Subject: Remote-controlled slope mower, 40 a year

Hello,

We look after road banks, dykes and orchards. Our people still mow the steep parts on foot, and last year two of them slid. We want a tracked, remote-controlled electric mower, so that the operator can stand clear. We would take 40 a year.

It must climb, cross and hold on slopes of 30 degrees, also with the power off, and travel at 3.5 km/h or more. We need a cut at least 550 mm wide, with the height set from the handset between 40 and 110 mm. It has to pass a 1,250 mm gate, stand across a trailer bed 1,300 mm deep, and go under guard rails at 650 mm. Ready to work it may weigh 260 kg, which is what our trailer has left.

Please plan for 1.5 hours of mowing at a mean draw of 2.5 kW. We have 48 V chargers of 25 A, and 2.4 GHz handsets that must work at 200 m. Two people should be able to lift the battery out in the field without taking the bodywork off.

The ground hides stones, humps and stumps. The machine will ride over some and run into others at full speed, forward and in reverse, and the housing must not be pushed into the cutter. The cutter has to stop within 3 seconds when the radio or the power is lost. It works in rain and wet grass.

A local sheet-metal and welding shop will build it. They have two welders and no money for moulds or casting dies. Parts and labour should stay under 12,000 euros a machine.

Regards,
Head of grounds maintenance

## Design

## What a 30 degree bank asks

The loads are taken at the 260 kg limit.

- **Climb:** with a rolling resistance of 0.1, 260 × 9.81 × (0.50 + 0.0866) = 1,496 N, or 748 N a track.
- **Crossing:** the machine is 562 mm high. Even with all its mass at the roof, the slope shifts the load by 562 × tan 30° = 324 mm, and the track's centre is 457 mm out. Nose uphill, it would tip about the last road wheels; the centre of mass is to be worked out for that.
- **Hung up on a hump:** the whole weight, 2.55 kN, may rest on the cutter deck.
- **Energy:** 2.5 kW × 1.5 h = 3,750 Wh.

## Where the deck goes, and how many blades

| Choice | Taken | Alternative | Why it loses |
|---|---|---|---|
| Deck | between the tracks | ahead of them | a 560 mm deck leaves 740 mm of track within 1,300 mm, with the deck's weight hung in front |
| Blades | two of 320 mm, staggered | one of 550 mm | at the same 60 m/s tip speed, 3 kW asks 13.7 N m of one shaft; the bought motors give 4 N m each |
| | | two side by side | untimed blades need a gap, which leaves an uncut strip |
| Reducer | planetary 25:1 with a spring brake | worm 25:1 | at about 70 % efficiency 3.2 × 25 × 0.7 = 56 N m, too little to climb |
| Deck lift | one actuator, linked arms | an actuator at each end | two must be kept in step, and cost more |
| Body | folded steel | moulded hood | needs a mould |

The spindles stand 294 mm apart across the machine and 154 mm along it. The tips pass 12 mm apart, the swaths overlap by 26 mm, and the cut is 614 mm wide. The deck fills the front, the battery stands behind it, and the track drives sit at the rear.

## Track drives

The sprocket has ten teeth at 60 mm pitch, so its pitch radius is 95.5 mm. The climb asks 748 × 0.0955 = 71 N m. A 1 kW motor gives 3.2 × 25 × 0.9 = 72 N m: just enough at 260 kg, with nothing to spare. At the 230 kg that I expect, the climb asks 63 N m, or 66 with the 100 Ah pack asked for below. Turning uses the 140 N m peak, and the reducer is rated for 150. At 120 rpm the track runs 72 m/min, or 4.3 km/h. In reverse the controllers are to hold it to 3.5 km/h, to spare the deck's rear wall.

A planetary reducer does not lock itself. A 6 N m spring brake on the motor therefore holds 6 × 25 = 150 N m at the sprocket. Its hand release opens a switch in the stop circuit, so nothing starts with a brake latched off.

The sprocket hangs 44.5 mm outside two 6305 bearings that stand 45 mm apart, so the outer one carries twice the sprocket's load. The bearings sit in their own housing and keep that load off the reducer.

## Running gear without a casting

Each side has four steel road wheels on a folded 4 mm beam. A flanged bush passes through the beam's cheek into each axle and carries the load in shear, so the screw only clamps. The idler sits in a fork whose square shank slides 42 mm in a tube, pushed by an M12 bolt. Two polyamide rollers a side carry the upper run.

## A deck that can ride up

Four 150 mm arms on two rock shafts keep the deck level from 30 to 130 mm of cut. With the arms at the top, the deck's lever is 141 mm and the rod's 112 mm, so a deck of about 34 kg asks 34 × 9.81 × 141/112 = 420 N of the actuator's 1,500 N.

With a rigid pin, a machine hung on its deck could load the rod with 2,550 × 141/112 = 3.2 kN. The rod therefore ends in a link with a slot: the ground lifts the deck freely until it meets two stops on the frame. Skids with ramped ends and 40 degree lips at front and rear let it climb.

The steel walls and rims reach 10 mm below the blades, and the tips run 40 mm from the front and rear walls. Clippings leave through two rear windows, behind a hanging curtain. A bar welded under the windows stiffens the wall there. Two shear pins and a friction washer let a struck blade slip.

## Battery, body and hatch

The 48 V, 80 Ah pack (400 × 180 × 280 mm, 35 kg) stands on a padded bearer, 34 mm above the pan's floor, so a stone dents the pan first. The hatch opening is 448 × 240 mm, and the pack lifts straight out through it.

## Pieces and how they are made

At 40 a year, with no moulds, nearly every shape is cut, folded, sawn or turned. Folded pieces keep one thickness and simple bends. Bearing seats and threads are masked from the coating.

| Pieces | Material | Process |
|---|---|---|
| Frame tubes | S235 | sawn, welded |
| Beams, pan, plates, deck | S235, 2 to 8 mm | laser, brake, welded |
| Forks, skids, deck rims, outlet bar | S355 | laser, brake, welded |
| Body, fenders, hatch | DC01, 1.5 and 2 mm | laser, brake, welded |
| Road wheels, idlers | S235 | turned |
| Wheel and idler axles, drive shafts, hubs | C45 | turned |
| Sprockets | 42CrMo4 | laser, hardened |
| Blades | wear steel 450 HB | laser, bent, ground |
| Bearing housings | aluminium 6061-T6 | turned |
| Carrier rollers; pivot bushes | PA6; acetal | turned |
| Electrics tray, control box | aluminium 5052 | laser, brake; box welded |
| Curtains | EPDM | laser |

Bought: tracks, bearings, motors, reducers, brakes, actuator, battery, controllers, contactor, radio, switches and gas strut.

## Current, cables and stopping

The controllers can ask 2 × 50 + 2 × 80 = 260 A at peak, and the pack gives 300 A. Power runs through a 250 A fuse, the isolator and a contactor in 35 mm² leads. The isolator and charge socket stand on the frame, so their leads stay put when the body comes off.

Each blade motor's cable hangs in a slack bow for the deck's travel and ends in a plug under the tray. Two safety relays in series feed the contactor, the brakes and the controllers' torque-off inputs. The receiver has one antenna outside the steel body and one behind an acrylic window.

## Order of assembly and service

1. Weld and coat the frame, deck, forks and body.
2. Fit the drives, wheels and rollers, then the forks and tracks; the sprockets and outer rollers go on with the tracks. Tension both sides equally.
3. Fit the rock shafts and actuator, and hang the deck.
4. Fit the isolator, tray and battery.
5. Set the body on four screws and two plugs. Fit the blades last.

For service the body lifts off the same way, and the deck comes out with no lead cut.

## Check against the brief

The changes asked for below are not yet in the model: it still has the 80 Ah pack, a 15 mm rear bar, no front bar and no limit on reverse.

| Target | Verdict |
|---|---|
| 1,250 × 1,300 × 650 mm | met: 1,100 wide, 1,136 long, 562 high |
| 260 kg | to be weighed: planned at 200 kg, though the pieces add up to about 230, or 239 with the larger pack |
| Cut 550 mm, height 40 to 110 mm | met: 614 mm, 30 to 130 mm |
| 3.5 km/h | met: 4.3 km/h forward, 3.5 in reverse |
| 30 degrees | tipping nose uphill is to be worked out; brake torque met: 150 N m a side against 260 × 9.81 × 0.5/2 × 0.0955 = 61; at 260 kg the climb has a margin of only 1 % on an assumed rolling resistance, so climbing and grip on wet grass are to be tested; failing that, stronger motors or another tread must follow |
| 1.5 h at 2.5 kW | just missed: charging ends at 95 %, so 3,648 Wh gives 88 minutes at most, with the pack run empty; before release a 100 Ah pack must replace it, as 48 × 100 × 0.95 = 4,560 Wh gives 109 minutes. It weighs about 35 × 100/80 = 44 kg, and its fit in pan, clamp and hatch is to be worked out |
| 48 V, 25 A charger | current met: the socket takes 30 A; the chargers' plug and end voltage are to be asked of the buyer |
| Radio 200 m | receiver rated 300 m; to be tested on the machine, once we know the handsets' make, which it must match |
| Cutter stops in 3 s | 0.007 kg m² × 377 rad/s / 1.5 N m = 1.8 s, which leaves 1.2 s for the fail-safe and the brake to act; to be tested |
| Stumps at full speed | missed by estimate: at 260 kg with the motors pushing on, the rear wall must take 290 J and I estimate 231, the front wall 355 against 290; both need the bars named below, then a test, the rear wall first |
| Humps | not shown: deck, arms and stops are to be worked out for 2.55 kN |
| Rain | most bought units are IP65 or better; control box and hatch to be tested |
| Battery out by two people | the 80 Ah pack passes the hatch, at 17.5 kg a person, but the handles lie 370 mm in from the fenders' edges; that lift is to be tried, and the larger pack checked at 22 kg a person |
| 12,000 euros | not costed: parts and the two welders' hours must be added up before release; served by folded steel without moulds, one lift actuator and stock tracks and reducers |

Weak spots, the first two still open:

- **Rear wall:** at 260 kg and 1.2 m/s the machine brings 187 J. I estimate that the front wall takes at least 290 J, but the slanted rear wall by itself only about 170 J at its windows. The track controllers must therefore hold reverse to 3.5 km/h, where the blow is 0.5 × 260 × 0.97² = 122 J. Backing down a 30 degree bank, the weight can add 260 × 9.81 × 0.5 × 0.04 = 51 J over the 40 mm to the blade tips. That makes 173 J, so a bar of S355, 15 mm deep and 6 mm thick, is welded under the windows. It yields at 6 × 15²/4 × 355 = 120,000 N mm, or 120 N m. Across the 316 mm of the windows it resists with 4 × 120/0.316 = 1,520 N, which adds 61 J over the 40 mm and brings the wall to about 231 J. The motors push on as well: at their peak torque with 2 × 140/0.0955 = 2,932 N, or 117 J over the 40 mm. On such a bank that makes 173 + 117 = 290 J behind and 187 + 51 + 117 = 355 J in front, more than I estimate for either wall. A stump met in reverse is the case to test first, and both walls must pass that test on such a bank with the motors pushing. Before that the rear bar must become 25 mm deep: it then resists with (25/15)² = 2.78 times the force, adds 169 J instead of 61, and brings the wall to about 339 J. The front wall needs a bar too, still to be sized.
- **Idlers:** they have no recoil spring, so a stone caught in a track loads the fork directly. Fork and shank are to be worked out for that load, and get a spring if they can't bear it. Unequal tension makes the machine pull to one side.
- **Descents:** there is no brake resistor. The last 5 % of charge is kept free for energy from a descent, which costs about 5 minutes of mowing, or 6 with the larger pack.

design.py (build123d, millimetres) builds the pieces and their assembly, and ends with product, the parts list, where each made piece names the folder of its shop programs. Its other words: bodies: what moves as one, the first standing still; joins: how the copies of a body hold; joints: a tree, each at 0 in the pose drawn; stops: copies that meet at the end of a range; loops: pins that close a linkage; couples: gears, screws, belts and cables; followers: pushed along until they touch; rolls: how it runs on the floor; cables: drawn only; order: each copy with the way it comes from, and how far; show: about six seconds of the product at work; along: threaded on before the wire is fixed; yearly: how many are made in a year; spec: the ratings, loads, sizes and flows of such a product; drives: what moves each axis. Part 1 of 5:

FILE: design.py
"""Tracked remote-controlled mower. The nose points to -y, and +x is the robot's left side."""
from math import acos, asin, atan2, cos, degrees, dist, hypot, pi, radians, sin, tan

from build123d import *


SIDES = (1, -1)  # left, right
CLEAR = {3: 3.4, 4: 4.5, 5: 5.5, 6: 6.6, 8: 9, 10: 11, 12: 13.5}  # clearance holes, ISO 273
PITCH = {3: 0.5, 4: 0.7, 5: 0.8, 6: 1, 8: 1.25, 10: 1.5, 12: 1.75}  # coarse threads, ISO 261
CLINCH = {4: (5.4, 7.9, 2), 5: (6.4, 8.7, 2), 6: (8.7, 11, 4)}  # self-clinching nuts: hole, body, height
CORE = {4: 3.3, 5: 4.2, 6: 5, 8: 6.8, 10: 8.5, 12: 10.2}  # tapping drills
LEAD_IN, PLAY = 0.5, 0.2
TIGHT, PLASTIC_TIGHT, SLIDING = 0.02, 0.09, 0.02  # on the diameter: a bearing's ring that turns (k5, N7), a press fit in plastic, and the ring that stands (g6, G7)

# Body: sizes of the inside of the sheet
SKIN, SKIN_R = 1.5, 2
BODY_X, NOSE_X, NOSE_Y, NOSE_LOW, NOSE_TOP = 376, 240, -520, 340, 495
CORNER_ANGLE, ROOF_PITCH, BACK_PITCH, TAIL_PITCH, SHOULDER_PITCH = 33, 6, 8.5, 42.5, 35
RIDGE_Y, BACK_Y, TAIL_Y, EAVE_Z = 86, 425, 528, 492
CORNER_Y = NOSE_Y + (BODY_X - NOSE_X) * tan(radians(CORNER_ANGLE))
RIDGE_Z = NOSE_TOP + (RIDGE_Y - NOSE_Y) * tan(radians(ROOF_PITCH))
BACK_Z = RIDGE_Z - (BACK_Y - RIDGE_Y) * tan(radians(BACK_PITCH))
TAIL_Z = BACK_Z - (TAIL_Y - BACK_Y) * tan(radians(TAIL_PITCH))
WINDOW_Y, WINDOW_L, WINDOW_R, WINDOW_LAP, PANE_T = 434, 78, 4, 6, 3
RIB_X, RIB_T, RIB_H, FRONT_RIB_U = 238, 3, 24, 320  # the front cross rib, up the slope from the nose
UPPER_WINDOW, LOWER_WINDOW = (408, 457), (337, 397)  # from and to, in height
LIGHT_Z, LIGHT_H, LIGHT_WRAP, BORDER, BORDER_END, LIGHT_T, BORDER_T = 410, 32, 102, 6, 4, 2, 2
LIGHT_LAP, LIGHT_DEPTH, TAPE_W, TAPE_T = 4, 14, 12, 2
LIGHT_BRIDGE = 7  # behind the diffuser the slot stops short of each bend
STOP_HOLE, STOP_DOWN, STOP_DEEP = 22.3, 100, 38  # IEC 60947-5-1 panel hole, down the tail
REAR_SCREW_X, REAR_SCREW_Z, REAR_SCREW_HOLE = 300, 346, 8
PANEL_Z, ISOLATOR_X, ISOLATOR_HOLE, SOCKET_X, SOCKET_HOLE, SOCKET_DEEP = 372, -50, 22.3, 50, 28.3, 30
PANEL_X, PANEL_TOP, PANEL_T, PANEL_GAP, PANEL_LAP = 96, 408, 2, 2, 12  # the frame's switch panel, behind a notch in the rear wall
TAIL_U, RECEIVER_X, SPLITTER_X, STUB_X, STUB_THREAD = 50, 150, -130, -270, (12, 10)  # down the tail: receiver, distribution box and outside antenna
CLIP_YS, CLIP_OUT = (330, 90, -150, -370), 6  # the light's lead along the right wall

# Fenders
FENDER_X, FENDER_Z, FENDER_LOW, FENDER_Y, FENDER_L = 548.5, 328, 294, 45, 1050
FENDER_KNEE, FENDER_TOE, CORNER_GAP = (27, 14), 39, 0.4
BRACKET_YS, BRACKET_TIP, BRACKET_WIDTHS = (-310, 110, 370), 530, (36, 10)  # flat under the fenders and between the wheels, so that the track's horns lift clear
FENDER_SILL = (-420, 520)  # between these it reaches in to the rail, and keeps the track's dirt out of the body
FENDER_TOP = FENDER_Z + SKIN

# Hatch: sizes down the rear slope from the ridge, and out of it
HINGE_X, HINGE_U, HINGE_W, HINGE_L, KNUCKLE_L, KNUCKLE_D, LEAF, LEAF_T = 93, 62, 8, 60, 42, 10, 22, 3
KNUCKLE = KNUCKLE_L / 5  # three on the base, two on the leaf
HINGE_SCREWS, HINGE_PAD = [(-20, -16), (20, -16)], (56, 28, 6)  # the pad under the roof
REBATE_X, REBATE_U, LEDGE_W, LEDGE_T = RIB_X - RIB_T, (68, 335), -3.2, 2  # between the ribs, where the hatch lies flush on a ledge
OPENING_X, OPENING_U, OPENING_R = 224, (82, 322), 10
HATCH_GAP, HATCH_T, SEAL_W, SEAL_T, SEAL_SHUT, HATCH_OPEN = 2, 2, 5, 4, 2.9, 100  # open, it lets the battery pass
HATCH_RIB_X, HATCH_RIB_U, HATCH_RIB_H = 180, (96, 280), 18
HATCH_W, HATCH_FRONT, UNDER_LEDGE = LEDGE_W + SEAL_SHUT, REBATE_U[0] + HATCH_GAP, LEDGE_W - LEDGE_T
LATCH_U, LATCH_HOLE, LATCH_FLATS = 302, 19.2, 16.2  # double-D hole of a 19 mm cam lock
CAM_T, CAM_RAMP, LATCH_KEY = 3, (6.5, 2), 8  # ramp: long and high; hexagon of the T-key
STRUT_X, STRUT_FOOT, STRUT_HEAD, STRUT_PIN, LUG_T = 200, (104, -40), (290, -18), (8, 16), 8
LUG_X, LUG_WEB_U, HATCH_LUG_U, HINGE_RIB_H = STRUT_X + STRUT_PIN[1] / 2, 100, (200, 308), 38
SWITCH_X, SWITCH_U, SWITCH_W, SWITCH_TAB_T = -214, 96, HATCH_W - 1.5, 4  # ahead of the battery's way; its thread sets the gap to the hatch

# Tracks and running gear
TRACK_X, TRACK_W, TRACK_PITCH, CARCASS, TREAD = 457, 150, 60, 12.5, 15
HORN_X, HORN, CORE_GAP = 16, (26, 14, 18), (30, 15)
RUN_LOW, RUN_TOP = CARCASS + TREAD, 270  # inside of the lower and the upper run
WHEEL_D, WHEEL_W, WHEEL_PITCH, WHEEL_FRONT = 115, 94, 210, -275
WHEEL_YS, WHEEL_Z = [WHEEL_FRONT + k * WHEEL_PITCH for k in range(4)], RUN_LOW + WHEEL_D / 2
BARREL_D, FLANGE_IN, FLANGE_OUT, COLLAR_D, DISH_D, BOSS_OUT = 55, 26, 40, 96, 90, 31
WHEEL_BEARING, BEARING_IN = (20, 47, 14, 28.6), 12  # ISO 15, 6204: bore, outside, width, inner ring
OUTBOARD_BEARING, WHEEL_RELIEF = (20, 42, 12, 27), 43  # 6004, which drops freely through the other seat and the relief to its own
WHEEL_CLIP, WHEEL_LIP = (49.5, 1.85, 1.75), 37  # DIN 472, 47 mm: groove, its width, clip
AXLE_COLLAR, AXLE_TAP, AXLE_PLAY = 25, 20, 0.6  # play between bent cheeks, which the screws draw in
AXLE_RING, AXLE_BORE = (26, 3), 10.5  # the flange of the bush under each axle screw
AXLE_SPIGOT, AXLE_SOCKET, AXLE_THREAD = (14, 10), 6.5, 15  # the bush goes through the cheek into the axle, and bears the wheel's load in shear
IDLER_D, IDLER_Y, IDLER_DISH = 130, -415, 112
IDLER_Z = RUN_TOP - IDLER_D / 2
CARRIER_D, CARRIER_W, CARRIER_OUT, CARRIER_Y, CARRIER_R = 78, 22, 54, 28, 5
CARRIER_Z = RUN_TOP + 2 - CARRIER_D / 2  # they lift the upper run a little
CARRIER_RECESS, CARRIER_EYE, CARRIER_LIP = (40, 62, 3), 22, 6
CARRIER_BEARING, CARRIER_CLIP = (12, 32, 10, 18.4), (33.7, 1.3, 1.2)  # 6201, and DIN 472, 32 mm
CARRIER_AXLE_D, CARRIER_TAP, CARRIER_POST_TOP = 16, 14, 247
SPROCKET_Y, SPROCKET_ROOT, SPROCKET_TIP, SPROCKET_T, TEETH = 470, 92, 106, 12, 10
SPROCKET_Z = RUN_TOP - SPROCKET_ROOT
TOOTH_BASE, TOOTH_TOP, SPROCKET_WINDOW = 22, 10, (62, 26, 38)  # window: radius, width, degrees
BEAM_W, BEAM_T, BEAM_TOP, BEAM_ENDS = 112, 4, 162, (-287, 357)
LOBE_R, SCALLOP_TOP = 24, 93
FORK_W, FORK_T, FORK_R, FORK_BACK, FORK_Z, FORK_NOSE = 98, 6, 14, -337, (158, 216), 24
FORK_SLOT = (32, 30, 14)  # behind the axle, high, wide
GUIDE_YS, SHANK, SHANK_END = (-300, -120), 35, -100
SHANK_REBATE, SEAM_GROOVE = 2.5, (8, 1.2)  # room for the guide tube's inside corners and weld seam
SHANK_BORE, SHANK_VENT = (24, 140), (4, -260)  # it is drilled hollow from the front: diameter and depth; diameter and y
TENSION = (-12, 30)  # tight and slack end of the idler's travel
SLIDE_SCREW_Y, THRUST_Y, THRUST_T, THRUST_RIB_H, TENSION_BOLT, SHANK_TAP = -175, -40, 8, 30, 90, 58
THIN_NUT = 6  # ISO 4035, M12
GUIDE_SLOT = (SLIDE_SCREW_Y + sum(TENSION) / 2 - sum(GUIDE_YS) / 2, TENSION[1] - TENSION[0] + 13, 13.5)  # middle, length and width, for the head of an M8 screw

# Frame
TUBE, TUBE_WALL, TUBE_R = 40, 2, 3
FRAME_X, RAIL_YS = 365, (-428, 530)  # 17 from the track's edge
RAIL_X, RAIL_Z = FRAME_X - TUBE / 2, FENDER_Z - TUBE / 2
CROSS_YS, CROSS_Z, CROSS_X = (-415, 180), FENDER_Z + TUBE / 2, FRAME_X - 4
POST, POST_WALL, POST_Y, FLOOR_Z = (30, 60), 3, -255, 112
OUTRIGGER, OUTRIGGER_YS, OUTRIGGER_Z, OUTRIGGER_L = (50, 30), (POST_Y, (WHEEL_YS[2] + WHEEL_YS[3]) / 2), 134, TRACK_X - BEAM_W / 2 - FRAME_X
PLATE_T, PAN_T, PAN_RAMP = 6, 2.5, (34, 22)  # the ramp, long and high, rises above all that the raised deck clears
PLATE_X, PAN_FRONT, PAN_LAP = FRAME_X - PLATE_T, CROSS_YS[1] + TUBE / 2 + PAN_T, 6
PAN_TOE = [(PAN_FRONT + PAN_RAMP[0], FLOOR_Z), (PAN_FRONT, FLOOR_Z + PAN_RAMP[1])]
GUIDE_Z = BEAM_TOP + TUBE / 2
BULKHEAD_LOW, GUSSET_TOP, CORNER_GUSSET = 105, 240, (70, 37, 6)
EYE_D, EYE_RIM, FRONT_EYE, REAR_EYE = 22, 10, (-23, -24), (556, 150)  # for towing, lashing and lifting: from the gusset's corner, and (y, z)
BODY_SCREW_X, BODY_SCREW_HOLE, TAB_T, ACCESS_D, WRENCH_D = 305, 10, 8, 18, 24

# Track drives: sizes along x
DRIVE_BEARING, DRIVE_CLIP, SHAFT_SEAL = (25, 62, 17, 36.6), (65, 2.15, 2), (40, 62, 7)  # 6305, DIN 472, DIN 3760; the outer one bears twice the track's pull, 5.8 kN at most
DRIVE_SEATS, HOUSING_END, HOUSING_D, HOUSING_LIP = (PLATE_X, 404), 434, 74, 54
HOUSING_FLANGE, SPIGOT, DRIVE_PCD = (116, 10), (70, 4), 100
SHAFT_COLLAR, STUB_D, STUB_END = 32, 24, PLATE_X - 41
HUB_FLANGE, HUB_GAP, HUB_SPIGOT, HUB_PCD, HUB_SCREWS = 82, 1.5, 44, 62, 5
HUB_START, HUB_SEAT = DRIVE_SEATS[1] + DRIVE_BEARING[2], TRACK_X - SPROCKET_T / 2
HUB_END = HUB_SEAT + SPROCKET_T + 1
DRIVE_KEY = (8, 7, 32, 4)  # DIN 6885 A: width, height, length, depth in the shaft
HUB_KEY_X, STUB_KEY_X, KEY_ROOM = (HUB_START + HUB_END) / 2, STUB_END + 18, 0.3
RATIO, REDUCER_L, REDUCER_D, MOTOR_L, MOTOR_D, MOTOR_PCD = 25, 115, 90, 140, 96, 112
TRACK_BRAKE, BLADE_BRAKE = (84, 40, 72, 5), (65, 28, 56, 4)  # diameter, length, bolt circle, screws
RELEASE_AT, RELEASE_BOSS, RELEASE_SLOT = 12, 54, (30, 10)  # the hand release: from the motor's tail, from the axis, and its way through the pan
RELEASE_SWITCH = (14, 20, 18)  # part of the brake
LEVER_GUARD_X, LEVER_GUARD_Y, LEVER_GUARD_H, LEVER_GUARD_FOOT = 130, 580, 40, 30
LEVER_GUARD_SCREWS = [(side * (LEVER_GUARD_X + 18), SPROCKET_Z) for side in SIDES]
MOTOR_X = PLATE_X - REDUCER_L
BRAKE_X = MOTOR_X - MOTOR_L

# Deck, as drawn at a cut height of 110
DECK_T, DECK_TOP, DECK_X, DECK_YS, DECK_CORNER = 3, 205, 322, (-370, 184), 92
DECK_LOW, SKIRT_SEAM, CUT_HEIGHT, CUT_RANGE = 100, -160, 110, (30, 130)  # the steel skirt and its rims reach 10 below the blades all round
RIM_RISE, RIM_ANGLE, RIM_R, RIM_REACH, RIM_GAP = 21, 40, 6, 39, 2  # the ramp under the front and the rear wall; how far the rim reaches in from them, and its weld gap at the sides
RIM_TOP = DECK_LOW + DECK_T + RIM_RISE
OUTLET_X, OUTLET_ANGLE = -92, 28  # the rear wall slants away from the battery's pan, so that the clippings have room to fall
OUTLET, OUTLET_PITCH, OUTLET_LOW = (150, 60), 166, 132  # two windows above the blades' wings
HOOD_AT, HOOD_OUT = 187, 55  # the hood over them: its middle along the slanted wall, and how far it holds its curtain off that wall
OUTLET_BAR = (360, 6, 15)  # under the windows: long, high, and out from the wall
OUTLET_ENDS = [(DECK_X, DECK_YS[1] - (DECK_X - OUTLET_X) * tan(radians(OUTLET_ANGLE))), (OUTLET_X, DECK_YS[1])]
FRONT_WALL = [(-DECK_X, DECK_YS[0] + DECK_CORNER), (DECK_CORNER - DECK_X, DECK_YS[0]), (DECK_X - DECK_CORNER, DECK_YS[0]), (DECK_X, DECK_YS[0] + DECK_CORNER)]
BACK_WALL = [*OUTLET_ENDS, (DECK_CORNER - DECK_X, DECK_YS[1]), (-DECK_X, DECK_YS[1] - DECK_CORNER)]
CURTAIN_T, CURTAIN_LOW, CURTAIN_HEM, FLAP_W, STRIP = 4, 85, 12, 55, (20, 2)  # the hem reaches so far above and below its screws
FLAPS, CURTAIN_ZS = (8, 6), (168, 182)  # in front and at the outlet: flaps, with a screw over each, and the height of the screws
CURTAIN_SCREWS = [[(k - (count - 1) / 2) * FLAP_W for k in range(count)] for count in FLAPS]
GUARD_X, GUARD_YS, GUARD_TOP, GUARD_R, GUARD_FOOT, GUARD_SLOTS, SLOT_PITCH, SLOT_W = 135, (-335, -277), 262, 5, 22, 25, 10, 5
GUARD_SCREWS = [(x, y) for x in (-95, 95) for y in (GUARD_YS[0] - 14, GUARD_YS[1] + 14)]
SKID_X, SKID_W, SKID_T, SKID_R, SKID_RAMP = 319, 20, 8, 16, (45, 25)
SKID_FRONT, SKID_ENDS = -355, (-30, 98)  # each runs the whole length of its side wall
BLADES = [(147, -170), (-147, -16)]  # the swaths overlap by 26; the tips pass 12 apart, and 40 from the front and the rear wall
DECK_RIB, DECK_RIB_AT, DECK_RIB_TAPER = (670, 42, 3), (-15, 75), (110, 8)  # long, high, thick; along and from the line of the spindles; long, and high at the end
BLADE_L, BLADE_W, BLADE_T, BLADE_R, WING, WING_ANGLE = 320, 50, 4, 12, (96, 148, 26), 25
EDGE, EDGE_ANGLE, EDGE_LAND = ((100, -BLADE_W / 2), (BLADE_L / 2, -8)), 25, 0.5
CUTTER_D, CUTTER_H, CUTTER_PCD, CUTTER_PILOT, CUTTER_NOSE, CUTTER_SHAFT = 136, 82, 110, 70, 54, 25
BLADE_HUB, BLADE_CUP, BLADE_SPIGOT, BLADE_PINS = (64, 36), (57, 13), (36, 3), 25
BLADE_WAIST = (42, 8.5, 31)  # diameter, from and to
# A struck blade slips at 170 N m (pins 70, washer 100), and the key bears 300
BLADE_KEY, SHEAR_PIN = (8, 7, 32, 4), (2, 12, 3)  # DIN 6885 A; ISO 8752: diameter, length, hole in the blade

# Deck lift
ROCK_YS, ROCK_Z, ROCK_D, ROCK_BORE, ARM, ARM_X, ARM_T, EYE_R = (-360, -20), 360, 22, 8, 150, 305, 8, 17
ARM_ANGLE = degrees(asin((CUT_HEIGHT - sum(CUT_RANGE) / 2) / ARM))
ARM_SWING = degrees(asin((CUT_RANGE[1] - CUT_RANGE[0]) / 2 / ARM))
PIN_YS, PIN_Z = [y + ARM * cos(radians(ARM_ANGLE)) for y in ROCK_YS], ROCK_Z + ARM * sin(radians(ARM_ANGLE))
PIVOT_D, PIVOT_L, BUSH_D, BUSH_FLANGE, BUSH_L = 12, 12, 16, (22, 2), 8  # for ISO 7379 shoulder screws
BUSH_GAP = BUSH_FLANGE[1] + 1
ROCK_LUG_X = RAIL_X - ARM_T
ROCK_END = ROCK_LUG_X - ARM_T / 2 - BUSH_GAP
HANGER_X, HANGER_FEET = ARM_X - ARM_T - BUSH_GAP, ((-55, 40), (-257, -182))
HANGER_STRAP = (30, 20, 5)  # above the deck's top, high, radius at its root
CRANK_X, TIE_CRANK, PUSH_CRANK, CLEVIS_GAP, CLEVIS_T, CLEVIS_PIN = 265, 90, 130, 23, 6, 10
TIE_X = -CRANK_X + ARM_T + BUSH_GAP
ANCHOR = (285, 415)
ACTUATOR_SHUT, ACTUATOR_STROKE, ROD_STUD = 220, 100, 20  # from its pin to the rod's shoulder
FLOAT, FLOAT_BAR, FLOAT_ENDS, FLOAT_TAP, FLOAT_ROD = 95, (20, 25), (29, 14), 15, 36  # the pin's free way; behind and ahead of it; from the pin to the rod's shoulder
DECK_STOP = (30, 40, DECK_TOP + CUT_RANGE[1] - CUT_HEIGHT + 3)  # reach, height, underside
ARM_STOP = degrees(asin((PIN_Z - ROCK_Z + DECK_STOP[2] - DECK_TOP) / ARM))  # the arms' angle with the deck on its stops

# Battery and electrics
BATTERY, BATTERY_PLAY, PAD, PAD_T, PAD_X = (400, 180, 280), 2, (32, 170), 4, 182
BUFFER, BUFFER_T, BUFFER_AT = (40, 120), 10, (160, 260)  # between the pack and the pan's front wall; at x and z
BEARER_XS, BEARER_BAR, BEARER_T, BEARER_Z = (164, 228), 30, 4, FLOOR_Z + 30  # the pack stands clear of the floor, which a stone may dent
BATTERY_Y, BATTERY_Z = PAN_FRONT + BUFFER_T + BATTERY[1] / 2, BEARER_Z + PAD_T
BATTERY_TOP, BATTERY_BACK = BATTERY_Z + BATTERY[2], BATTERY_Y + BATTERY[1] / 2 + BATTERY_PLAY
MEMBER_TOP, MEMBER_FLANGE, BATTERY_STOP = BATTERY_Z + 20, 16, (40, 36)  # the stop: wide and high
CHOCK, CLAMP_Y, CLAMP_W, CLAMP_T = (20, 40, 20), BATTERY_Y + 25, 40, 2
CLAMP_PAD, CLAMP_PAD_T, CLAMP_PAD_SHUT, SLEEVE = (380, 32), 10, 7, (12, 1.5)  # squeezed so far, the pad presses with 1 kN; the sleeve's diameter and wall
CHOCK_X, CHOCK_TOP, CLAMP_Z = (BATTERY[0] + BATTERY_PLAY + CHOCK[0]) / 2, BEARER_Z + CHOCK[2], BATTERY_TOP + CLAMP_PAD_SHUT
MOUNT_X, MOUNT, RIVET_NUT = 205, (25, 15), (9, 13, 1, 14)  # rivet nut: hole, head, head height, length
MOUNTS = [(side * MOUNT_X, y) for y in CROSS_YS for side in SIDES]
TRAY_X, TRAY_YS, TRAY_T, TRAY_WALL = 237, (-435, 197), 3, 28
TRAY_Z = CROSS_Z + TUBE / 2 + RIVET_NUT[2] + MOUNT[1] + TRAY_T
FOOT_T, STUD_D = 4, 8
CONTROLLER, CONTROLLER_SCREWS = (84, 128, 48), [(x, y) for x in (-30, 30) for y in (-72, 72)]
CONTROLLERS = [(side * 185, y) for y in (-70, -290) for side in SIDES]  # tracks, then blades
MOTOR_PORT, SUPPLY_PORT, SIGNAL_PORT, PORT_H, STUD_H = 48, 16, -16, 4, 12
CONVERTER_AT, BLOCK_AT, CONTACTOR_AT, FUSE_AT, SMALL_FUSE_AT = (0, -135), (0, -30), (-45, 82), (-102, 152), (45, 102)
CONVERTER, BLOCK, CONTACTOR, FUSE, SMALL_FUSE, RECEIVER, SPLITTER = (100, 64, 30), (124, 90, 36), (58, 58, 60), (96, 36, 26), (48, 24, 22), (60, 36, 16), (100, 30, 16)
UNITS = {CONVERTER_AT: CONVERTER, BLOCK_AT: BLOCK, CONTACTOR_AT: CONTACTOR, FUSE_AT: FUSE, SMALL_FUSE_AT: SMALL_FUSE}
UNIT_EAR, ANTENNA = 8, (20, 60, 2)
TAIL_SCREWS = [(x + side * (size[0] / 2 + UNIT_EAR), TAIL_U) for x, size in ((RECEIVER_X, RECEIVER), (SPLITTER_X, SPLITTER)) for side in SIDES]
WAY_Z, MOTOR_WAY_Z, LEAD_Z, TIE_EAR = TRAY_Z + 40, 440, 505, 13  # the heights of the signal harness, the track motors' cables and the isolator's leads
HARNESS_TIES, MOTOR_TIES, LEAD_TIES = [(side * 109, y) for y in (-85, 25) for side in SIDES], [(side * 224, 145) for side in SIDES], [(-195, at[1]) for at in (FUSE_AT, CONTACTOR_AT)]
TRAY_SCREWS = [(x + u, y + v) for x, y in CONTROLLERS for u, v in CONTROLLER_SCREWS] + [(x + side * (size[0] / 2 + UNIT_EAR), y) for (x, y), size in UNITS.items() for side in SIDES]
TRAY_SCREWS += [(x, y - TIE_EAR) for x, y in HARNESS_TIES + MOTOR_TIES] + [(x + TIE_EAR, y) for x, y in LEAD_TIES]
CUTTER_WAYS, MOTOR_SOCKET, MOTOR_NUT = [(side * 80, -92) for side in SIDES], (25, 24, 14), (30, 5)  # the blade motors' sockets: panel thread, its length, height over the tray; their nuts
MOTOR_PLUG_TOP, MOTOR_PLUG_EXIT = -10, (45, -57)  # from the tray's top: the plug's coupling ring, and where its lead leaves it
BOX_SOCKET = (16, 9, 3)  # IEC 61076-2 M12 socket, put in from inside: its panel thread, that thread's length, its nut
BOX_Y, BOX, BOX_T, BOX_SEAL, SPACER = -298, (140, 200, 59.5), 2, 4, 60
BOX_SCREWS = [(x, y) for x in (-58, 58) for y in (-88, 88)]
BOARD, BOARD_T, BOARD_LIFT = (100, 164), 1.6, 10
BOARD_SCREWS = [(x, y) for x in (-30, 30) for y in (-77, 0, 77)]
PLUG_X, PLUG_YS = 42, [(2.5 - k) * 26 for k in range(6)]
BOARD_Z, LID_Z = TRAY_Z + BOARD_LIFT, TRAY_Z + BOX_T + SPACER
BATTERY_POSTS, BATTERY_PORTS = [(-60, -60), (60, -60)], [(150, -60), (150, 68)]  # plus, minus; data, charger

UP = (Align.CENTER, Align.CENTER, Align.MIN)
DOWN = (Align.CENTER, Align.CENTER, Align.MAX)


def slope(y, z, pitch):
    """The plane of a roof panel that falls to the rear from (y, z)."""
    return Plane((0, y, z), (1, 0, 0), (0, sin(radians(pitch)), cos(radians(pitch))))


ROOF, BACK, TAIL = slope(NOSE_Y, NOSE_TOP, -ROOF_PITCH), slope(RIDGE_Y, RIDGE_Z, BACK_PITCH), slope(BACK_Y, BACK_Z, TAIL_PITCH)
REAR_WALL = Plane((0, TAIL_Y, PANEL_Z), (1, 0, 0), (0, 1, 0))
PANEL = REAR_WALL.offset(-PANEL_GAP - PANEL_T)


def shoulder_x(z):
    return BODY_X - (z - EAVE_Z) / tan(radians(SHOULDER_PITCH))


# Corners of the body's left half
CORNER_RISE = tan(radians(CORNER_ANGLE)) * tan(radians(ROOF_PITCH))
BROW_RUN = (shoulder_x(NOSE_TOP) - NOSE_X) / (1 + CORNER_RISE / tan(radians(SHOULDER_PITCH)))
CHIN, BRIDGE = (NOSE_X, NOSE_Y, NOSE_LOW), (NOSE_X, NOSE_Y, NOSE_TOP)
BROW = (NOSE_X + BROW_RUN, NOSE_Y + BROW_RUN * tan(radians(CORNER_ANGLE)), NOSE_TOP + BROW_RUN * CORNER_RISE)
FRONT_FOOT, FRONT_EAVE = (BODY_X, CORNER_Y, FENDER_TOP), (BODY_X, CORNER_Y, EAVE_Z)
RIDGE, HIP = (shoulder_x(RIDGE_Z), RIDGE_Y, RIDGE_Z), (shoulder_x(BACK_Z), BACK_Y, BACK_Z)
REAR_EAVE = (BODY_X, BACK_Y + (BACK_Z - EAVE_Z) / tan(radians(TAIL_PITCH)), EAVE_Z)
KNEE, REAR_FOOT = (BODY_X, TAIL_Y, TAIL_Z), (BODY_X, TAIL_Y, FENDER_TOP)


def other(point):
    return (-point[0], *point[1:])


def across(*points):
    """A panel that spans the machine, from the corners of its left half; it begins with the edge across the first."""
    return [other(points[0]), *points, *map(other, points[:0:-1])]


def half_section(points):
    """The half section of a turned piece, from (radius, height) points."""
    with BuildSketch(Plane.XZ) as section:
        Polygon(*points, align=None)
    return section.sketch


def tapped(d, mouth, depth):
    """The half section of a blind thread, from its mouth down to the drill's point."""
    core, drilled = CORE[d] / 2, mouth - depth - 2 * PITCH[d]
    return [(d / 2, mouth), (d / 2, mouth - depth), (core, mouth - depth), (core, drilled), (0, drilled - core * tan(radians(31)))]


def ring_points(radius, count, start=0):
    return [(radius * cos(radians(start + k * 360 / count)), radius * sin(radians(start + k * 360 / count))) for k in range(count)]


def crank_tip(y, length):
    """Where the pin of an upright crank on the rock shaft at y stands."""
    return y - length * sin(radians(ARM_ANGLE)), ROCK_Z + length * cos(radians(ARM_ANGLE))


def belt_line(circles):
    """The straights of a taut loop round circles (u, v, radius), listed anticlockwise: start, end and outward angle of each."""
    runs = []
    for (u0, v0, r0), (u1, v1, r1) in zip(circles, circles[1:] + circles[:1]):
        out = atan2(v1 - v0, u1 - u0) - acos((r0 - r1) / hypot(u1 - u0, v1 - v0))
        runs.append(((u0 + r0 * cos(out), v0 + r0 * sin(out)), (u1 + r1 * cos(out), v1 + r1 * sin(out)), out))
    return runs


def hull(circles, plane=Plane.XY):
    """The outline round circles (u, v, radius), listed anticlockwise; a radius of 0 is a sharp corner."""
    runs = belt_line(circles)
    with BuildSketch(plane) as outline:
        with BuildLine():
            for (start, end, out), (following, _, _), (_, _, radius) in zip(runs, runs[1:] + runs[:1], circles[1:] + circles[:1]):
                Line(start, end)
                if radius:
                    TangentArc(end, following, tangent=(-sin(out), cos(out)))
        make_face()
    return outline.sketch


def folded(panels, t, r):
    """A bent sheet of thickness t and inside radius r. The panels are the flats of one face, drawn to their sharp corners; the metal
    lies on the side from which the first runs anticlockwise, and each of the others begins with the edge by which it hangs on an earlier one."""
    loops = [[Vector(p) for p in panel] for panel in panels]
    edges = lambda loop: zip(loop, loop[1:] + loop[:1])
    normal = lambda loop: sum((a.cross(b) for a, b in edges(loop)), Vector()).normalized()
    on_line = lambda p, a, way: (p - a).cross(way).length < 1e-4
    flats, bends = [Face(Wire.make_polygon(loop)) for loop in loops], []
    for k in range(1, len(loops)):
        p, q = loops[k][:2]
        j, way = next((j, (b - a).normalized()) for j in range(k) for a, b in edges(loops[j]) if on_line(a, p, (q - p).normalized()) and on_line(b, p, (q - p).normalized()))
        if (q - p).dot(way) > 0:
            loops[k].reverse()
        n0, n1 = normal(loops[j]), normal(loops[k])
        angle, convex = n0.get_angle(n1), n0.cross(n1).dot(way) > 0
        setback = (r if convex else r + t) * tan(radians(angle / 2))
        inward = {j: n0.cross(way), k: way.cross(n1)}
        for i, into in inward.items():
            strip = [p + way * along + into * deep for along, deep in ((-2000, -0.1), (2000, -0.1), (2000, setback), (-2000, setback))]
            flats[i] = flats[i].cut(Face(Wire.make_polygon(strip))).faces()[0]
        bends.append((p, way, n0, n1, angle, convex, {i: p + into * setback for i, into in inward.items()}))
    solids = [Solid.extrude(flat, normal(loop) * t) for flat, loop in zip(flats, loops)]
    for p, way, n0, n1, angle, convex, tangents in bends:
        spans = [[(Vector(v) - p).dot(way) for v in flats[i].vertices() if on_line(Vector(v), at, way)] for i, at in tangents.items()]
        start = next(iter(tangents.values()))
        a, b = start + way * max(map(min, spans)), start + way * min(map(max, spans))
        solids.append(Solid.revolve(Face(Wire.make_polygon([a, b, b + n0 * t, a + n0 * t])), angle, Axis(start + n0 * (-r if convex else r + t), n0.cross(n1))))
    return solids[0].fuse(*solids[1:], tol=1e-5).clean()


def folded_section(points, x0, x1, t, r):
    """A sheet that is bent about x only, from its section (y, z); the metal lies to the left of the section's way."""
    return folded([[(x0, *a), (x1, *a), (x1, *b), (x0, *b)] for a, b in zip(points, points[1:])], t, r)


def folded_plan(points, z0, z1, t, r):
    """A sheet that is bent about z only, from its plan (x, y); the metal lies to the right of the plan's way."""
    return folded([[(*a, z1), (*a, z0), (*b, z0), (*b, z1)] for a, b in zip(points, points[1:])], t, r)


def tray_panels(corners, z, rims, r):
    """The panels of a tray: a level outline at z, and a flange on each edge to the height in rims."""
    # Past the bends' relief the flanges close up; the corners stay open, and drain the tray
    panels, inset = [[(*c, z) for c in corners]], r * tan(pi / len(corners))
    for a, b, rim in zip(corners, corners[1:] + corners[:1], rims):
        way, relief = (Vector(b) - Vector(a)).normalized(), z + (r + 1 if rim > z else -r - 1)
        end = [(inset, z), (inset, relief), (CORNER_GAP, relief), (CORNER_GAP, rim)]
        first, last = ([Vector(*at, height) + way * sign * along for along, height in end] for at, sign in ((a, 1), (b, -1)))
        panels.append([first[0], *last, *first[:0:-1]])
    return panels


def xz_plate(t, *corners):
    """A plate across the machine, from its corners (x, z)."""
    with BuildPart() as plate:
        with BuildSketch(Plane.XZ):
            Polygon(*corners, align=None)
        extrude(amount=t / 2, both=True)
    return plate.part


def tube_section(w, h, wall, plane):
    with BuildSketch(plane) as section:
        RectangleRounded(w, h, TUBE_R + wall - TUBE_WALL)
        RectangleRounded(w - 2 * wall, h - 2 * wall, TUBE_R - TUBE_WALL, mode=Mode.SUBTRACT)
    return section.sketch


def nose_plan(out, wrap):
    """The nose seen from above, from right to left: out in front of the inside of its sheet, and wrap along each corner facet."""
    x, y, turn = NOSE_X + out * tan(radians(CORNER_ANGLE / 2)), NOSE_Y - out, radians(CORNER_ANGLE)
    end = (NOSE_X + wrap * cos(turn) + out * sin(turn), NOSE_Y + wrap * sin(turn) - out * cos(turn))
    return [other(end), (-x, y), (x, y), end]


def light_slots():
    """What is cut square through the nose for the light, seen from above; a bridge stays at each bend."""
    with BuildSketch(Plane.XY.offset(LIGHT_Z)) as plan:
        with Locations((0, NOSE_Y)):
            Rectangle(2 * (NOSE_X - LIGHT_BRIDGE), 10)
        with Locations(*[Location((side * NOSE_X, NOSE_Y), 90 - side * (90 - CORNER_ANGLE)) * Pos(LIGHT_BRIDGE, 0) for side in SIDES]):
            Rectangle(LIGHT_WRAP - LIGHT_LAP - LIGHT_BRIDGE, 10, align=(Align.MIN, Align.CENTER))
    return plan.sketch

# ---------------------------------------------------------------- body

def make_roof():
    with BuildPart() as roof:
        add(folded([across(BRIDGE, BROW, RIDGE), across(RIDGE, HIP), across(HIP, REAR_EAVE, KNEE), across(KNEE, REAR_FOOT)], SKIN, SKIN_R))
        with BuildSketch(BACK):
            with Locations((0, sum(REBATE_U) / 2)):
                RectangleRounded(2 * REBATE_X, REBATE_U[1] - REBATE_U[0], OPENING_R)
            with Locations(*[(side * HINGE_X + x, HINGE_U + u) for side in SIDES for x, u in HINGE_SCREWS]):
                Circle(CLEAR[4] / 2)
        with BuildSketch(TAIL):
            with Locations((0, STOP_DOWN)):
                Circle(STOP_HOLE / 2)
            with Locations((STUB_X, TAIL_U)):
                Circle(STUB_THREAD[0] / 2 + PLAY)
            with Locations(*TAIL_SCREWS):
                Circle(CLEAR[5] / 2)
        with BuildSketch(REAR_WALL):
            with Locations((0, PANEL_Z - FENDER_Z)):
                RectangleRounded(2 * (PANEL_X - PANEL_LAP), 2 * (PANEL_TOP - PANEL_LAP - FENDER_Z), OPENING_R)
            with Locations(*[(side * REAR_SCREW_X, PANEL_Z - REAR_SCREW_Z) for side in SIDES]):
                Circle(REAR_SCREW_HOLE / 2)
        extrude(amount=2 * SKIN, both=True, mode=Mode.SUBTRACT)
    return roof.part


def make_roof_rib():
    """Stiffens the roof beside the hatch.."""
    top = [(p.Y, p.Z) for p in (ROOF.from_local_coords((0, 20)), BACK.origin, TAIL.origin, TAIL.from_local_coords((0, 110)))]
    with BuildPart() as rib:
        with BuildSketch(Plane.YZ) as outline:
            Polygon(*top[::-1], (top[0][0], top[0][1] - RIB_H / 2), (RIDGE_Y, RIDGE_Z - RIB_H), (BACK_Y - 8, BACK_Z - RIB_H), (top[-1][0] - 10, top[-1][1] - 10), align=None)
            fillet(outline.vertices(), 2 * SKIN_R)
        extrude(amount=RIB_T / 2, both=True)
    return rib.part


def make_cross_rib():
    """One stiffens the front slope, the other closes the rear of the hatch's rebate.."""
    with BuildPart() as rib:
        Box(2 * REBATE_X, RIB_T, RIB_H, align=(Align.CENTER, Align.MAX, Align.MAX))
    return rib.part


def make_hinge_rib():
    """Closes the front of the rebate, and bears the hinges when the hatch is pushed against its strut.."""
    half = [(REBATE_X, 0), (REBATE_X, -RIB_H), (HINGE_X + HINGE_L / 2, -HINGE_RIB_H)]
    return xz_plate(RIB_T, *half, *map(other, half[::-1]))


def make_nose():
    corner = [CHIN, BRIDGE, BROW, FRONT_EAVE, FRONT_FOOT]
    with BuildPart() as nose:
        add(folded([across(CHIN, BRIDGE), corner, list(map(other, corner))], SKIN, SKIN_R))
        extrude(light_slots(), LIGHT_H / 2 - LIGHT_LAP, both=True, mode=Mode.SUBTRACT)
    return nose.part


def side_panel(windows):
    with BuildPart() as panel:
        add(folded([[FRONT_FOOT, REAR_FOOT, KNEE, REAR_EAVE, FRONT_EAVE], [FRONT_EAVE, REAR_EAVE, HIP, RIDGE, BROW]], SKIN, SKIN_R))
        with BuildSketch(Plane.YZ.offset(BODY_X)):
            for low, high in windows:
                with Locations((WINDOW_Y, (low + high) / 2)):
                    RectangleRounded(WINDOW_L, high - low, WINDOW_R)
        extrude(amount=SKIN, mode=Mode.SUBTRACT)
    return panel.part


def make_left_side():
    return side_panel([LOWER_WINDOW, UPPER_WINDOW])


def make_right_side():
    with BuildPart() as panel:
        add(side_panel([LOWER_WINDOW]))
        mirror(about=Plane.YZ, mode=Mode.REPLACE)
    return panel.part


def fender(side):
    half, x0, x1, x2 = FENDER_L / 2, side * BODY_X, side * (FENDER_X - SKIN_R), side * FENDER_X
    end = [(half, FENDER_Z), (half + FENDER_KNEE[0], FENDER_Z - FENDER_KNEE[1]), (half + FENDER_TOE, FENDER_LOW)]
    ends = [[(FENDER_Y + way * y, z) for y, z in end] for way in (1, -1)]
    sill = [(x, y, FENDER_Z) for y, xs in zip(FENDER_SILL[::-1], (1, -1)) for x in (x0, side * (FRAME_X + 1))[::xs]]
    top = [(x0, *ends[1][0]), (x2, *ends[1][0]), (x2, *ends[0][0]), (x0, *ends[0][0]), *sill][::side]
    lip = [(x2, *p) for p in [ends[1][0], *ends[0], *ends[1][:0:-1]]]
    toes = [[(x0, *a), (x1, *a), (x2 - side * CORNER_GAP, *b), (x0, *b)] if a is line[0] else [(x0, *a), (x2 - side * CORNER_GAP, *a), (x2 - side * CORNER_GAP, *b), (x0, *b)]
            for line in ends for a, b in zip(line, line[1:])]
    with BuildPart() as part:
        add(folded([top, lip, *toes], SKIN, SKIN_R))
    return part.part


def make_left_fender():
    return fender(1)


def make_right_fender():
    return fender(-1)


def make_body_tab():
    """Welded inside the side wall."""
    with BuildPart() as tab:
        with BuildSketch():
            Polygon((-16, -15), (BODY_X - BODY_SCREW_X, -15), (BODY_X - BODY_SCREW_X, 15), (-16, 15), align=None)
            Circle(4, mode=Mode.SUBTRACT)
        extrude(amount=TAB_T)
    return tab.part


def make_light_border():
    """The rubber bed of the diffuser, which seals the slots and lets the acrylic stretch."""
    with BuildPart() as border:
        add(folded_plan(nose_plan(SKIN, LIGHT_WRAP + BORDER_END), LIGHT_Z - LIGHT_H / 2 - BORDER, LIGHT_Z + LIGHT_H / 2 + BORDER, BORDER_T, SKIN_R + SKIN))
        extrude(light_slots(), LIGHT_H / 2 - LIGHT_LAP, both=True, mode=Mode.SUBTRACT)
    return border.part


def make_light_diffuser():
    with BuildPart() as diffuser:
        add(folded_plan(nose_plan(SKIN + BORDER_T, LIGHT_WRAP), LIGHT_Z - LIGHT_H / 2, LIGHT_Z + LIGHT_H / 2, LIGHT_T, SKIN_R + SKIN + BORDER_T))
    return diffuser.part


def make_light_channel():
    """Carries the LED tape behind the slot.."""
    legs = nose_plan(0, LIGHT_WRAP + 10)
    with BuildPart() as channel:
        add(folded_plan([legs[0], *nose_plan(-LIGHT_DEPTH, LIGHT_WRAP + 10), legs[-1]], LIGHT_Z - LIGHT_H / 2, LIGHT_Z + LIGHT_H / 2, SKIN, SKIN_R))
    return channel.part


def pane(window):
    with BuildPart() as part:
        with BuildSketch():
            RectangleRounded(window[1] - window[0] + 2 * WINDOW_LAP - 2, WINDOW_L + 2 * WINDOW_LAP, WINDOW_R + WINDOW_LAP)
        extrude(amount=PANE_T)
    return part.part


def make_radio_window():
    return pane(UPPER_WINDOW)


def make_side_reflector():
    return pane(LOWER_WINDOW)


def make_hatch():
    """In the coordinates of the rear slope, underside at z = 0."""
    with BuildPart() as hatch:
        with BuildSketch():
            with Locations((0, sum(REBATE_U) / 2)):
                RectangleRounded(2 * (REBATE_X - HATCH_GAP), REBATE_U[1] - REBATE_U[0] - 2 * HATCH_GAP, OPENING_R - HATCH_GAP)
        extrude(amount=HATCH_T)
        with BuildSketch(Plane((0, LATCH_U, 0))):
            Circle(LATCH_HOLE / 2)
            Rectangle(LATCH_FLATS, LATCH_HOLE, mode=Mode.INTERSECT)
        extrude(amount=HATCH_T, mode=Mode.SUBTRACT)
    return hatch.part


def make_hatch_rib():
    """Two make a frame under the hatch, which keeps it flat on the seal."""
    x, u = HATCH_RIB_X, (HATCH_RIB_U[1] - HATCH_RIB_U[0]) / 2
    with BuildPart() as rib:
        add(folded_plan([(CORNER_GAP - x, -u), (x, -u), (x, u - CORNER_GAP)], -HATCH_RIB_H, 0, HATCH_T, HATCH_T))
    return rib.part


def make_hatch_seal():
    with BuildPart() as seal:
        with BuildSketch():
            with Locations((0, sum(OPENING_U) / 2)):
                RectangleRounded(2 * (OPENING_X + SEAL_W), OPENING_U[1] - OPENING_U[0] + 2 * SEAL_W, OPENING_R + SEAL_W)
                RectangleRounded(2 * OPENING_X, OPENING_U[1] - OPENING_U[0], OPENING_R, mode=Mode.SUBTRACT)
        extrude(amount=SEAL_T)
    return seal.part


def strut_lug(pin, *corners):
    """The thread for the strut's pin is at the origin."""
    with BuildPart() as lug:
        extrude(hull([(0, 0, 9), *[(u - pin[0], w - pin[1], 0) for u, w in corners]], Plane.YZ), LUG_T, dir=(1, 0, 0))
        with Locations(Plane.YZ):
            Hole(3)
    return lug.part


def make_roof_lug():
    return strut_lug(STRUT_FOOT, (LUG_WEB_U, UNDER_LEDGE), (REBATE_U[0], UNDER_LEDGE), (REBATE_U[0], -RIB_H))


def make_lug_web():
    """Ties the roof lug to the roof rib.."""
    with BuildPart() as web:
        Box(REBATE_X - LUG_X - LUG_T, LUG_T, RIB_H + UNDER_LEDGE, align=(Align.MIN, Align.MAX, Align.MAX))
    return web.part


def make_hinge_pad():
    """Welded under the roof and to the hinge rib."""
    with BuildPart() as pad:
        with BuildSketch():
            with Locations((0, REBATE_U[0] - RIB_T - HINGE_U)):
                Rectangle(*HINGE_PAD[:2], align=(Align.CENTER, Align.MAX))
            with Locations(*HINGE_SCREWS):
                Circle(2, mode=Mode.SUBTRACT)
        extrude(amount=-HINGE_PAD[2])
    return pad.part


def make_hatch_lug():
    return strut_lug(STRUT_HEAD, (HATCH_LUG_U[1], HATCH_W), (HATCH_LUG_U[0], HATCH_W), (HATCH_LUG_U[0], HATCH_W - 4))


def make_hatch_ledge():
    """Welded all round between the ribs."""
    with BuildPart() as ledge:
        with BuildSketch():
            with Locations((0, sum(REBATE_U) / 2)):
                Rectangle(2 * REBATE_X, REBATE_U[1] - REBATE_U[0])
            with Locations((0, sum(OPENING_U) / 2)):
                RectangleRounded(2 * OPENING_X, OPENING_U[1] - OPENING_U[0], OPENING_R, mode=Mode.SUBTRACT)
        extrude(amount=-LEDGE_T)
    return ledge.part


def make_latch_cam():
    """Its ramp draws the hatch onto the seal.."""
    with BuildPart() as cam:
        extrude(hull([(0, 0, 12), (0, 20, 11)]), CAM_T, dir=(0, 0, -1))
        chamfer(cam.edges().group_by(Axis.Z)[-1], *CAM_RAMP, reference=cam.faces().sort_by(Axis.Z)[-1])
        Box(7.2, 7.2, 3 * CAM_T, mode=Mode.SUBTRACT)
    return cam.part


def make_switch_tab():
    """Welded to the rib under the ledge."""
    with BuildPart() as tab:
        with BuildSketch():
            with Locations((-REBATE_X - SWITCH_X, 0)):
                RectangleRounded(32, 28, 2, align=(Align.MIN, Align.CENTER))
            Circle(6, mode=Mode.SUBTRACT)
        extrude(amount=-SWITCH_TAB_T)
    return tab.part

# ---------------------------------------------------------------- frame

def make_track_beam():
    """Origin on the track's centre line, on the floor."""
    x, z, low = BEAM_W / 2 - BEAM_T, BEAM_TOP - BEAM_T, WHEEL_Z - LOBE_R
    rise, span = WHEEL_Z - SCALLOP_TOP, WHEEL_PITCH / 2
    scallop = (span ** 2 + rise ** 2 - LOBE_R ** 2) / (2 * (LOBE_R - rise))  # touches both lobes
    share = LOBE_R / (LOBE_R + scallop)
    meet = (span * share, (SCALLOP_TOP - scallop - WHEEL_Z) * share)
    flat = z - 2 * BEAM_T
    (_, toe, _), _ = belt_line([(BEAM_ENDS[0], flat, 0), (WHEEL_YS[0], WHEEL_Z, LOBE_R)])
    _, (heel, _, _) = belt_line([(BEAM_ENDS[1], flat, 0), (WHEEL_YS[-1], WHEEL_Z, LOBE_R)])
    y0, y1 = WHEEL_YS[0] - 2 * LOBE_R, WHEEL_YS[-1] + 2 * LOBE_R
    with BuildPart() as beam:
        add(folded([[(-x, y0, z), (x, y0, z), (x, y1, z), (-x, y1, z)], *[[(s * x, y0, z), (s * x, y1, z), (s * x, y1, low - 1), (s * x, y0, low - 1)] for s in SIDES]], BEAM_T, BEAM_T))
        with BuildSketch(Plane.YZ):
            with BuildLine():
                Polyline(heel, (BEAM_ENDS[1], flat), (BEAM_ENDS[1], BEAM_TOP + 1), (BEAM_ENDS[0], BEAM_TOP + 1), (BEAM_ENDS[0], flat), toe)
                for k, y in enumerate(WHEEL_YS):
                    end = (y + meet[0], WHEEL_Z + meet[1]) if k < 3 else heel
                    ThreePointArc((y - meet[0], WHEEL_Z + meet[1]) if k else toe, (y, low), end)
                    if k < 3:
                        ThreePointArc(end, (y + span, SCALLOP_TOP), (y + WHEEL_PITCH - meet[0], end[1]))
            make_face()
            with Locations(*[(y, WHEEL_Z) for y in WHEEL_YS]):
                Circle((AXLE_SPIGOT[0] + PLAY) / 2, mode=Mode.SUBTRACT)
        extrude(amount=BEAM_W, both=True, mode=Mode.INTERSECT)
    return beam.part


def make_rail():
    with BuildPart() as rail:
        extrude(tube_section(TUBE, TUBE, TUBE_WALL, Plane.XZ), (RAIL_YS[1] - RAIL_YS[0]) / 2, both=True)
    return rail.part


def make_cross_tube():
    with BuildPart() as tube:
        extrude(tube_section(TUBE, TUBE, TUBE_WALL, Plane.YZ), CROSS_X, both=True)
        with Locations(*[(side * BODY_SCREW_X, 0, 0) for side in SIDES]):
            Hole(BODY_SCREW_HOLE / 2)
            Cylinder(ACCESS_D / 2, TUBE, align=DOWN, mode=Mode.SUBTRACT)  # lets the screw's head through to the top wall
        with Locations(*[(side * MOUNT_X, 0, TUBE / 2) for side in SIDES]):
            Hole(RIVET_NUT[0] / 2, 2 * TUBE_WALL)
    return tube.part


def make_rear_tube():
    with BuildPart() as tube:
        extrude(tube_section(TUBE, TUBE, TUBE_WALL, Plane.YZ), FRAME_X - TUBE, both=True)
    return tube.part


def make_post():
    with BuildPart() as post:
        extrude(tube_section(*POST, POST_WALL, Plane.XY), FENDER_Z - TUBE - FLOOR_Z)
    return post.part


def make_outrigger():
    with BuildPart() as stub:
        extrude(tube_section(*OUTRIGGER, POST_WALL, Plane.YZ), OUTRIGGER_L / 2, both=True)
    return stub.part


def make_beam_bulkhead():
    """Inside the beam, behind the rear outrigger."""
    with BuildPart() as bulkhead:
        with BuildSketch(Plane.XZ) as outline:
            with Locations((0, BULKHEAD_LOW)):
                Rectangle(BEAM_W - 2 * BEAM_T, BEAM_TOP - BEAM_T - BULKHEAD_LOW, align=(Align.CENTER, Align.MIN))
            chamfer(outline.vertices().group_by(Axis.Y)[-1], 1.5 * BEAM_T)
        extrude(amount=PLATE_T / 2, both=True)
    return bulkhead.part


def make_post_gusset():
    """Stands on the beam, between post and guide tube.."""
    guide = TRACK_X - TUBE / 2
    return xz_plate(PLATE_T, (FRAME_X, BEAM_TOP), (guide, BEAM_TOP), (guide, BEAM_TOP + TUBE - TUBE_R), (FRAME_X, GUSSET_TOP))


def make_corner_gusset():
    """Under the front cross tube, with a front eye."""
    long, deep, t = CORNER_GUSSET
    with BuildPart() as gusset:
        extrude(hull([(0, 0, 0), (-long, 0, 0), (*FRONT_EYE, EYE_D / 2 + EYE_RIM), (0, -deep, 0)], Plane.XZ), t / 2, both=True)
        with Locations(Plane.XZ):
            with Locations(FRONT_EYE):
                Hole(EYE_D / 2)
    return gusset.part


def make_fender_bracket():
    """Stands out from the rail, 20 over the track.."""
    root, tip = (w / 2 for w in BRACKET_WIDTHS)
    with BuildPart() as bracket:
        with BuildSketch(Plane.XY.offset(FENDER_Z)):
            Polygon((FRAME_X, -root), (BRACKET_TIP, -tip), (BRACKET_TIP, tip), (FRAME_X, root), align=None)
        extrude(amount=-TAB_T)
    return bracket.part


def make_deck_stop():
    """On the post's inner face."""
    x, (reach, high, z) = FRAME_X - POST[0], DECK_STOP
    return xz_plate(TAB_T, (x, z), (x, z + high), (x - reach, z + TAB_T), (x - reach, z))


def make_switch_panel():
    """Stands on the rear tube, so that the isolator, the charge socket and their leads stay on the frame when the body is lifted.."""
    with BuildPart() as panel:
        with BuildSketch() as outline:
            with Locations((0, PANEL_Z - PANEL_TOP)):
                Rectangle(2 * PANEL_X, PANEL_TOP - FENDER_Z, align=(Align.CENTER, Align.MIN))
            fillet(outline.vertices().group_by(Axis.Y)[0], OPENING_R)
            for x, d in ((ISOLATOR_X, ISOLATOR_HOLE), (SOCKET_X, SOCKET_HOLE)):
                with Locations((x, 0)):
                    Circle(d / 2, mode=Mode.SUBTRACT)
        extrude(amount=PANEL_T)
    return panel.part


def make_drive_plate():
    """With a rear eye."""
    back, eye, rim = RAIL_YS[1] - SPROCKET_Y, (REAR_EYE[0] - SPROCKET_Y, REAR_EYE[1] - SPROCKET_Z), EYE_D / 2 + EYE_RIM
    with BuildPart() as plate:
        with BuildSketch(Plane.YZ):
            with Locations((-SPROCKET_Y, -SPROCKET_Z)):
                Polygon(*PAN_TOE[::-1], (RAIL_YS[1], FLOOR_Z), (RAIL_YS[1], FENDER_Z - TUBE), (PAN_FRONT, FENDER_Z - TUBE), align=None)
            add(hull([(back, eye[1] - 1.5 * rim, 0), (*eye, rim), (back, eye[1] + 1.5 * rim, 0)]))
            with Locations(eye):
                Circle(EYE_D / 2, mode=Mode.SUBTRACT)
            Circle(SPIGOT[0] / 2 + PLAY, mode=Mode.SUBTRACT)
            with PolarLocations(DRIVE_PCD / 2, 4, 45):
                Circle(CLEAR[8] / 2, mode=Mode.SUBTRACT)
        extrude(amount=PLATE_T / 2, both=True)
    return plate.part


def make_belly_pan():
    """Its ramp rides up on a stone, and its front wall rises to the cross tube and keeps the clippings out.."""
    section = [(RAIL_YS[1], FENDER_Z - TUBE + PAN_LAP), (RAIL_YS[1], FLOOR_Z), *PAN_TOE, (PAN_FRONT, FENDER_Z + PAN_LAP)]
    with BuildPart() as pan:
        add(folded_section(section, -PLATE_X, PLATE_X, PAN_T, PAN_T))
        with Locations(*[(side * RAIL_X, PAN_FRONT, FENDER_Z - TUBE - 1) for side in SIDES]):
            Box(TUBE + 2, TUBE, 2 * TUBE, align=UP, mode=Mode.SUBTRACT)
        with Locations(*[(side * (PLATE_X - 30), y, FLOOR_Z) for side in SIDES for y in (PAN_TOE[0][0] + 30, RAIL_YS[1] - 30)]):
            Hole(5, PAN_T)  # drains
        with BuildSketch(Plane.XZ.offset(-RAIL_YS[1])):
            with Locations(*[(side * (BRAKE_X - RELEASE_AT), SPROCKET_Z) for side in SIDES]):
                SlotOverall(*RELEASE_SLOT)
            with Locations(*LEVER_GUARD_SCREWS):
                Circle(CLINCH[6][0] / 2)
        extrude(amount=-PAN_T, mode=Mode.SUBTRACT)
    return pan.part


def make_cross_member():
    """Stands on the pan's floor from drive plate to drive plate, and is the battery's rear chock.."""
    with BuildPart() as member:
        add(folded_section([(BATTERY_BACK + MEMBER_FLANGE, MEMBER_TOP), (BATTERY_BACK, MEMBER_TOP), (BATTERY_BACK, FLOOR_Z)], -PLATE_X, PLATE_X, PAN_T, PAN_T))
    return member.part


def make_battery_bearer():
    """Its two arms bridge from the pan's front wall to the cross member, and its bar backs that wall above the ramp. Origin on its top, in the middle of its front edge.."""
    long = BATTERY_BACK - PAN_FRONT
    with BuildPart() as bearer:
        with BuildSketch() as outline:
            Rectangle(2 * BEARER_XS[1], long, align=(Align.CENTER, Align.MIN))
            with Locations((0, BEARER_BAR)):
                Rectangle(2 * BEARER_XS[0], long, align=(Align.CENTER, Align.MIN), mode=Mode.SUBTRACT)
            fillet(outline.vertices().group_by(Axis.Y)[1], BEARER_BAR / 2)
        extrude(amount=-BEARER_T)
    return bearer.part


def make_battery_stop():
    """Stands out from the rear tube, and keeps the pack from tipping onto its leads.."""
    (wide, high), top = BATTERY_STOP, FENDER_Z - 2 * TUBE_R
    with BuildPart() as stop:
        add(folded_section([(RAIL_YS[1] - TUBE, top), (BATTERY_BACK, top), (BATTERY_BACK, top - high)], -wide / 2, wide / 2, PLATE_T, 1.5 * PLATE_T))
    return stop.part


def make_lever_guard():
    """Keeps brush off the knobs of the brakes' releases."""
    wall = RAIL_YS[1] + PAN_T
    half = [(LEVER_GUARD_X + LEVER_GUARD_FOOT, wall), (LEVER_GUARD_X, wall), (LEVER_GUARD_X, LEVER_GUARD_Y)]
    with BuildPart() as guard:
        add(folded_plan([*half, *map(other, half[::-1])], SPROCKET_Z - LEVER_GUARD_H / 2, SPROCKET_Z + LEVER_GUARD_H / 2, PAN_T, PAN_T))
        with BuildSketch(Plane.XZ.offset(-wall)):
            with Locations(*LEVER_GUARD_SCREWS):
                Circle(CLEAR[6] / 2)
        extrude(amount=-PAN_T, mode=Mode.SUBTRACT)
    return guard.part


def make_body_lug():
    """Stands on the rear tube, inside the body's rear wall."""
    with BuildPart() as lug:
        extrude(hull([(-20, FENDER_Z - REAR_SCREW_Z, 0), (20, FENDER_Z - REAR_SCREW_Z, 0), (0, 0, 12)], Plane.XZ), TAB_T, dir=(0, -1, 0))
        with Locations(Plane.XZ):
            Hole(3)
    return lug.part


def make_guide_tube():
    """Precision tube, EN 10305-5, with its seam above or below. The head of the slide screw runs in its slot, whose ends stop the idler's travel."""
    with BuildPart() as tube:
        extrude(tube_section(TUBE, TUBE, TUBE_WALL, Plane.XZ), (GUIDE_YS[1] - GUIDE_YS[0]) / 2, both=True)
        with BuildSketch(Plane.YZ.offset(TUBE / 2)):
            with Locations((GUIDE_SLOT[0], 0)):
                SlotOverall(*GUIDE_SLOT[1:])
        extrude(amount=-2 * TUBE_WALL, mode=Mode.SUBTRACT)
    return tube.part


def make_thrust_lug():
    """Origin on the tension bolt's axis.."""
    with BuildPart() as lug:
        with BuildSketch(Plane.XZ) as outline:
            Rectangle(TUBE, TUBE)
            fillet(outline.vertices().group_by(Axis.Y)[-1], THRUST_T)
            Circle(6 + PLAY, mode=Mode.SUBTRACT)
        extrude(amount=THRUST_T / 2, both=True)
    return lug.part


def make_thrust_rib():
    """Props the thrust lug against the carrier post."""
    with BuildPart() as rib:
        Box(PLATE_T, CARRIER_Y - TUBE / 2 - THRUST_Y - THRUST_T / 2, THRUST_RIB_H, align=(Align.CENTER, Align.MIN, Align.MIN))
    return rib.part


def make_carrier_post():
    """Origin on the rollers' axis."""
    with BuildPart() as post:
        extrude(tube_section(TUBE, TUBE, TUBE_WALL, Plane.XY.offset(BEAM_TOP - CARRIER_Z)), CARRIER_POST_TOP - BEAM_TOP)
        with Locations(Plane.YZ):
            Hole((CARRIER_AXLE_D + PLAY) / 2)
        with Locations(Plane.XZ.shift_origin((0, 0, GUIDE_Z - CARRIER_Z))):
            Hole(WRENCH_D / 2)  # for the tension bolt and its socket wrench
    return post.part
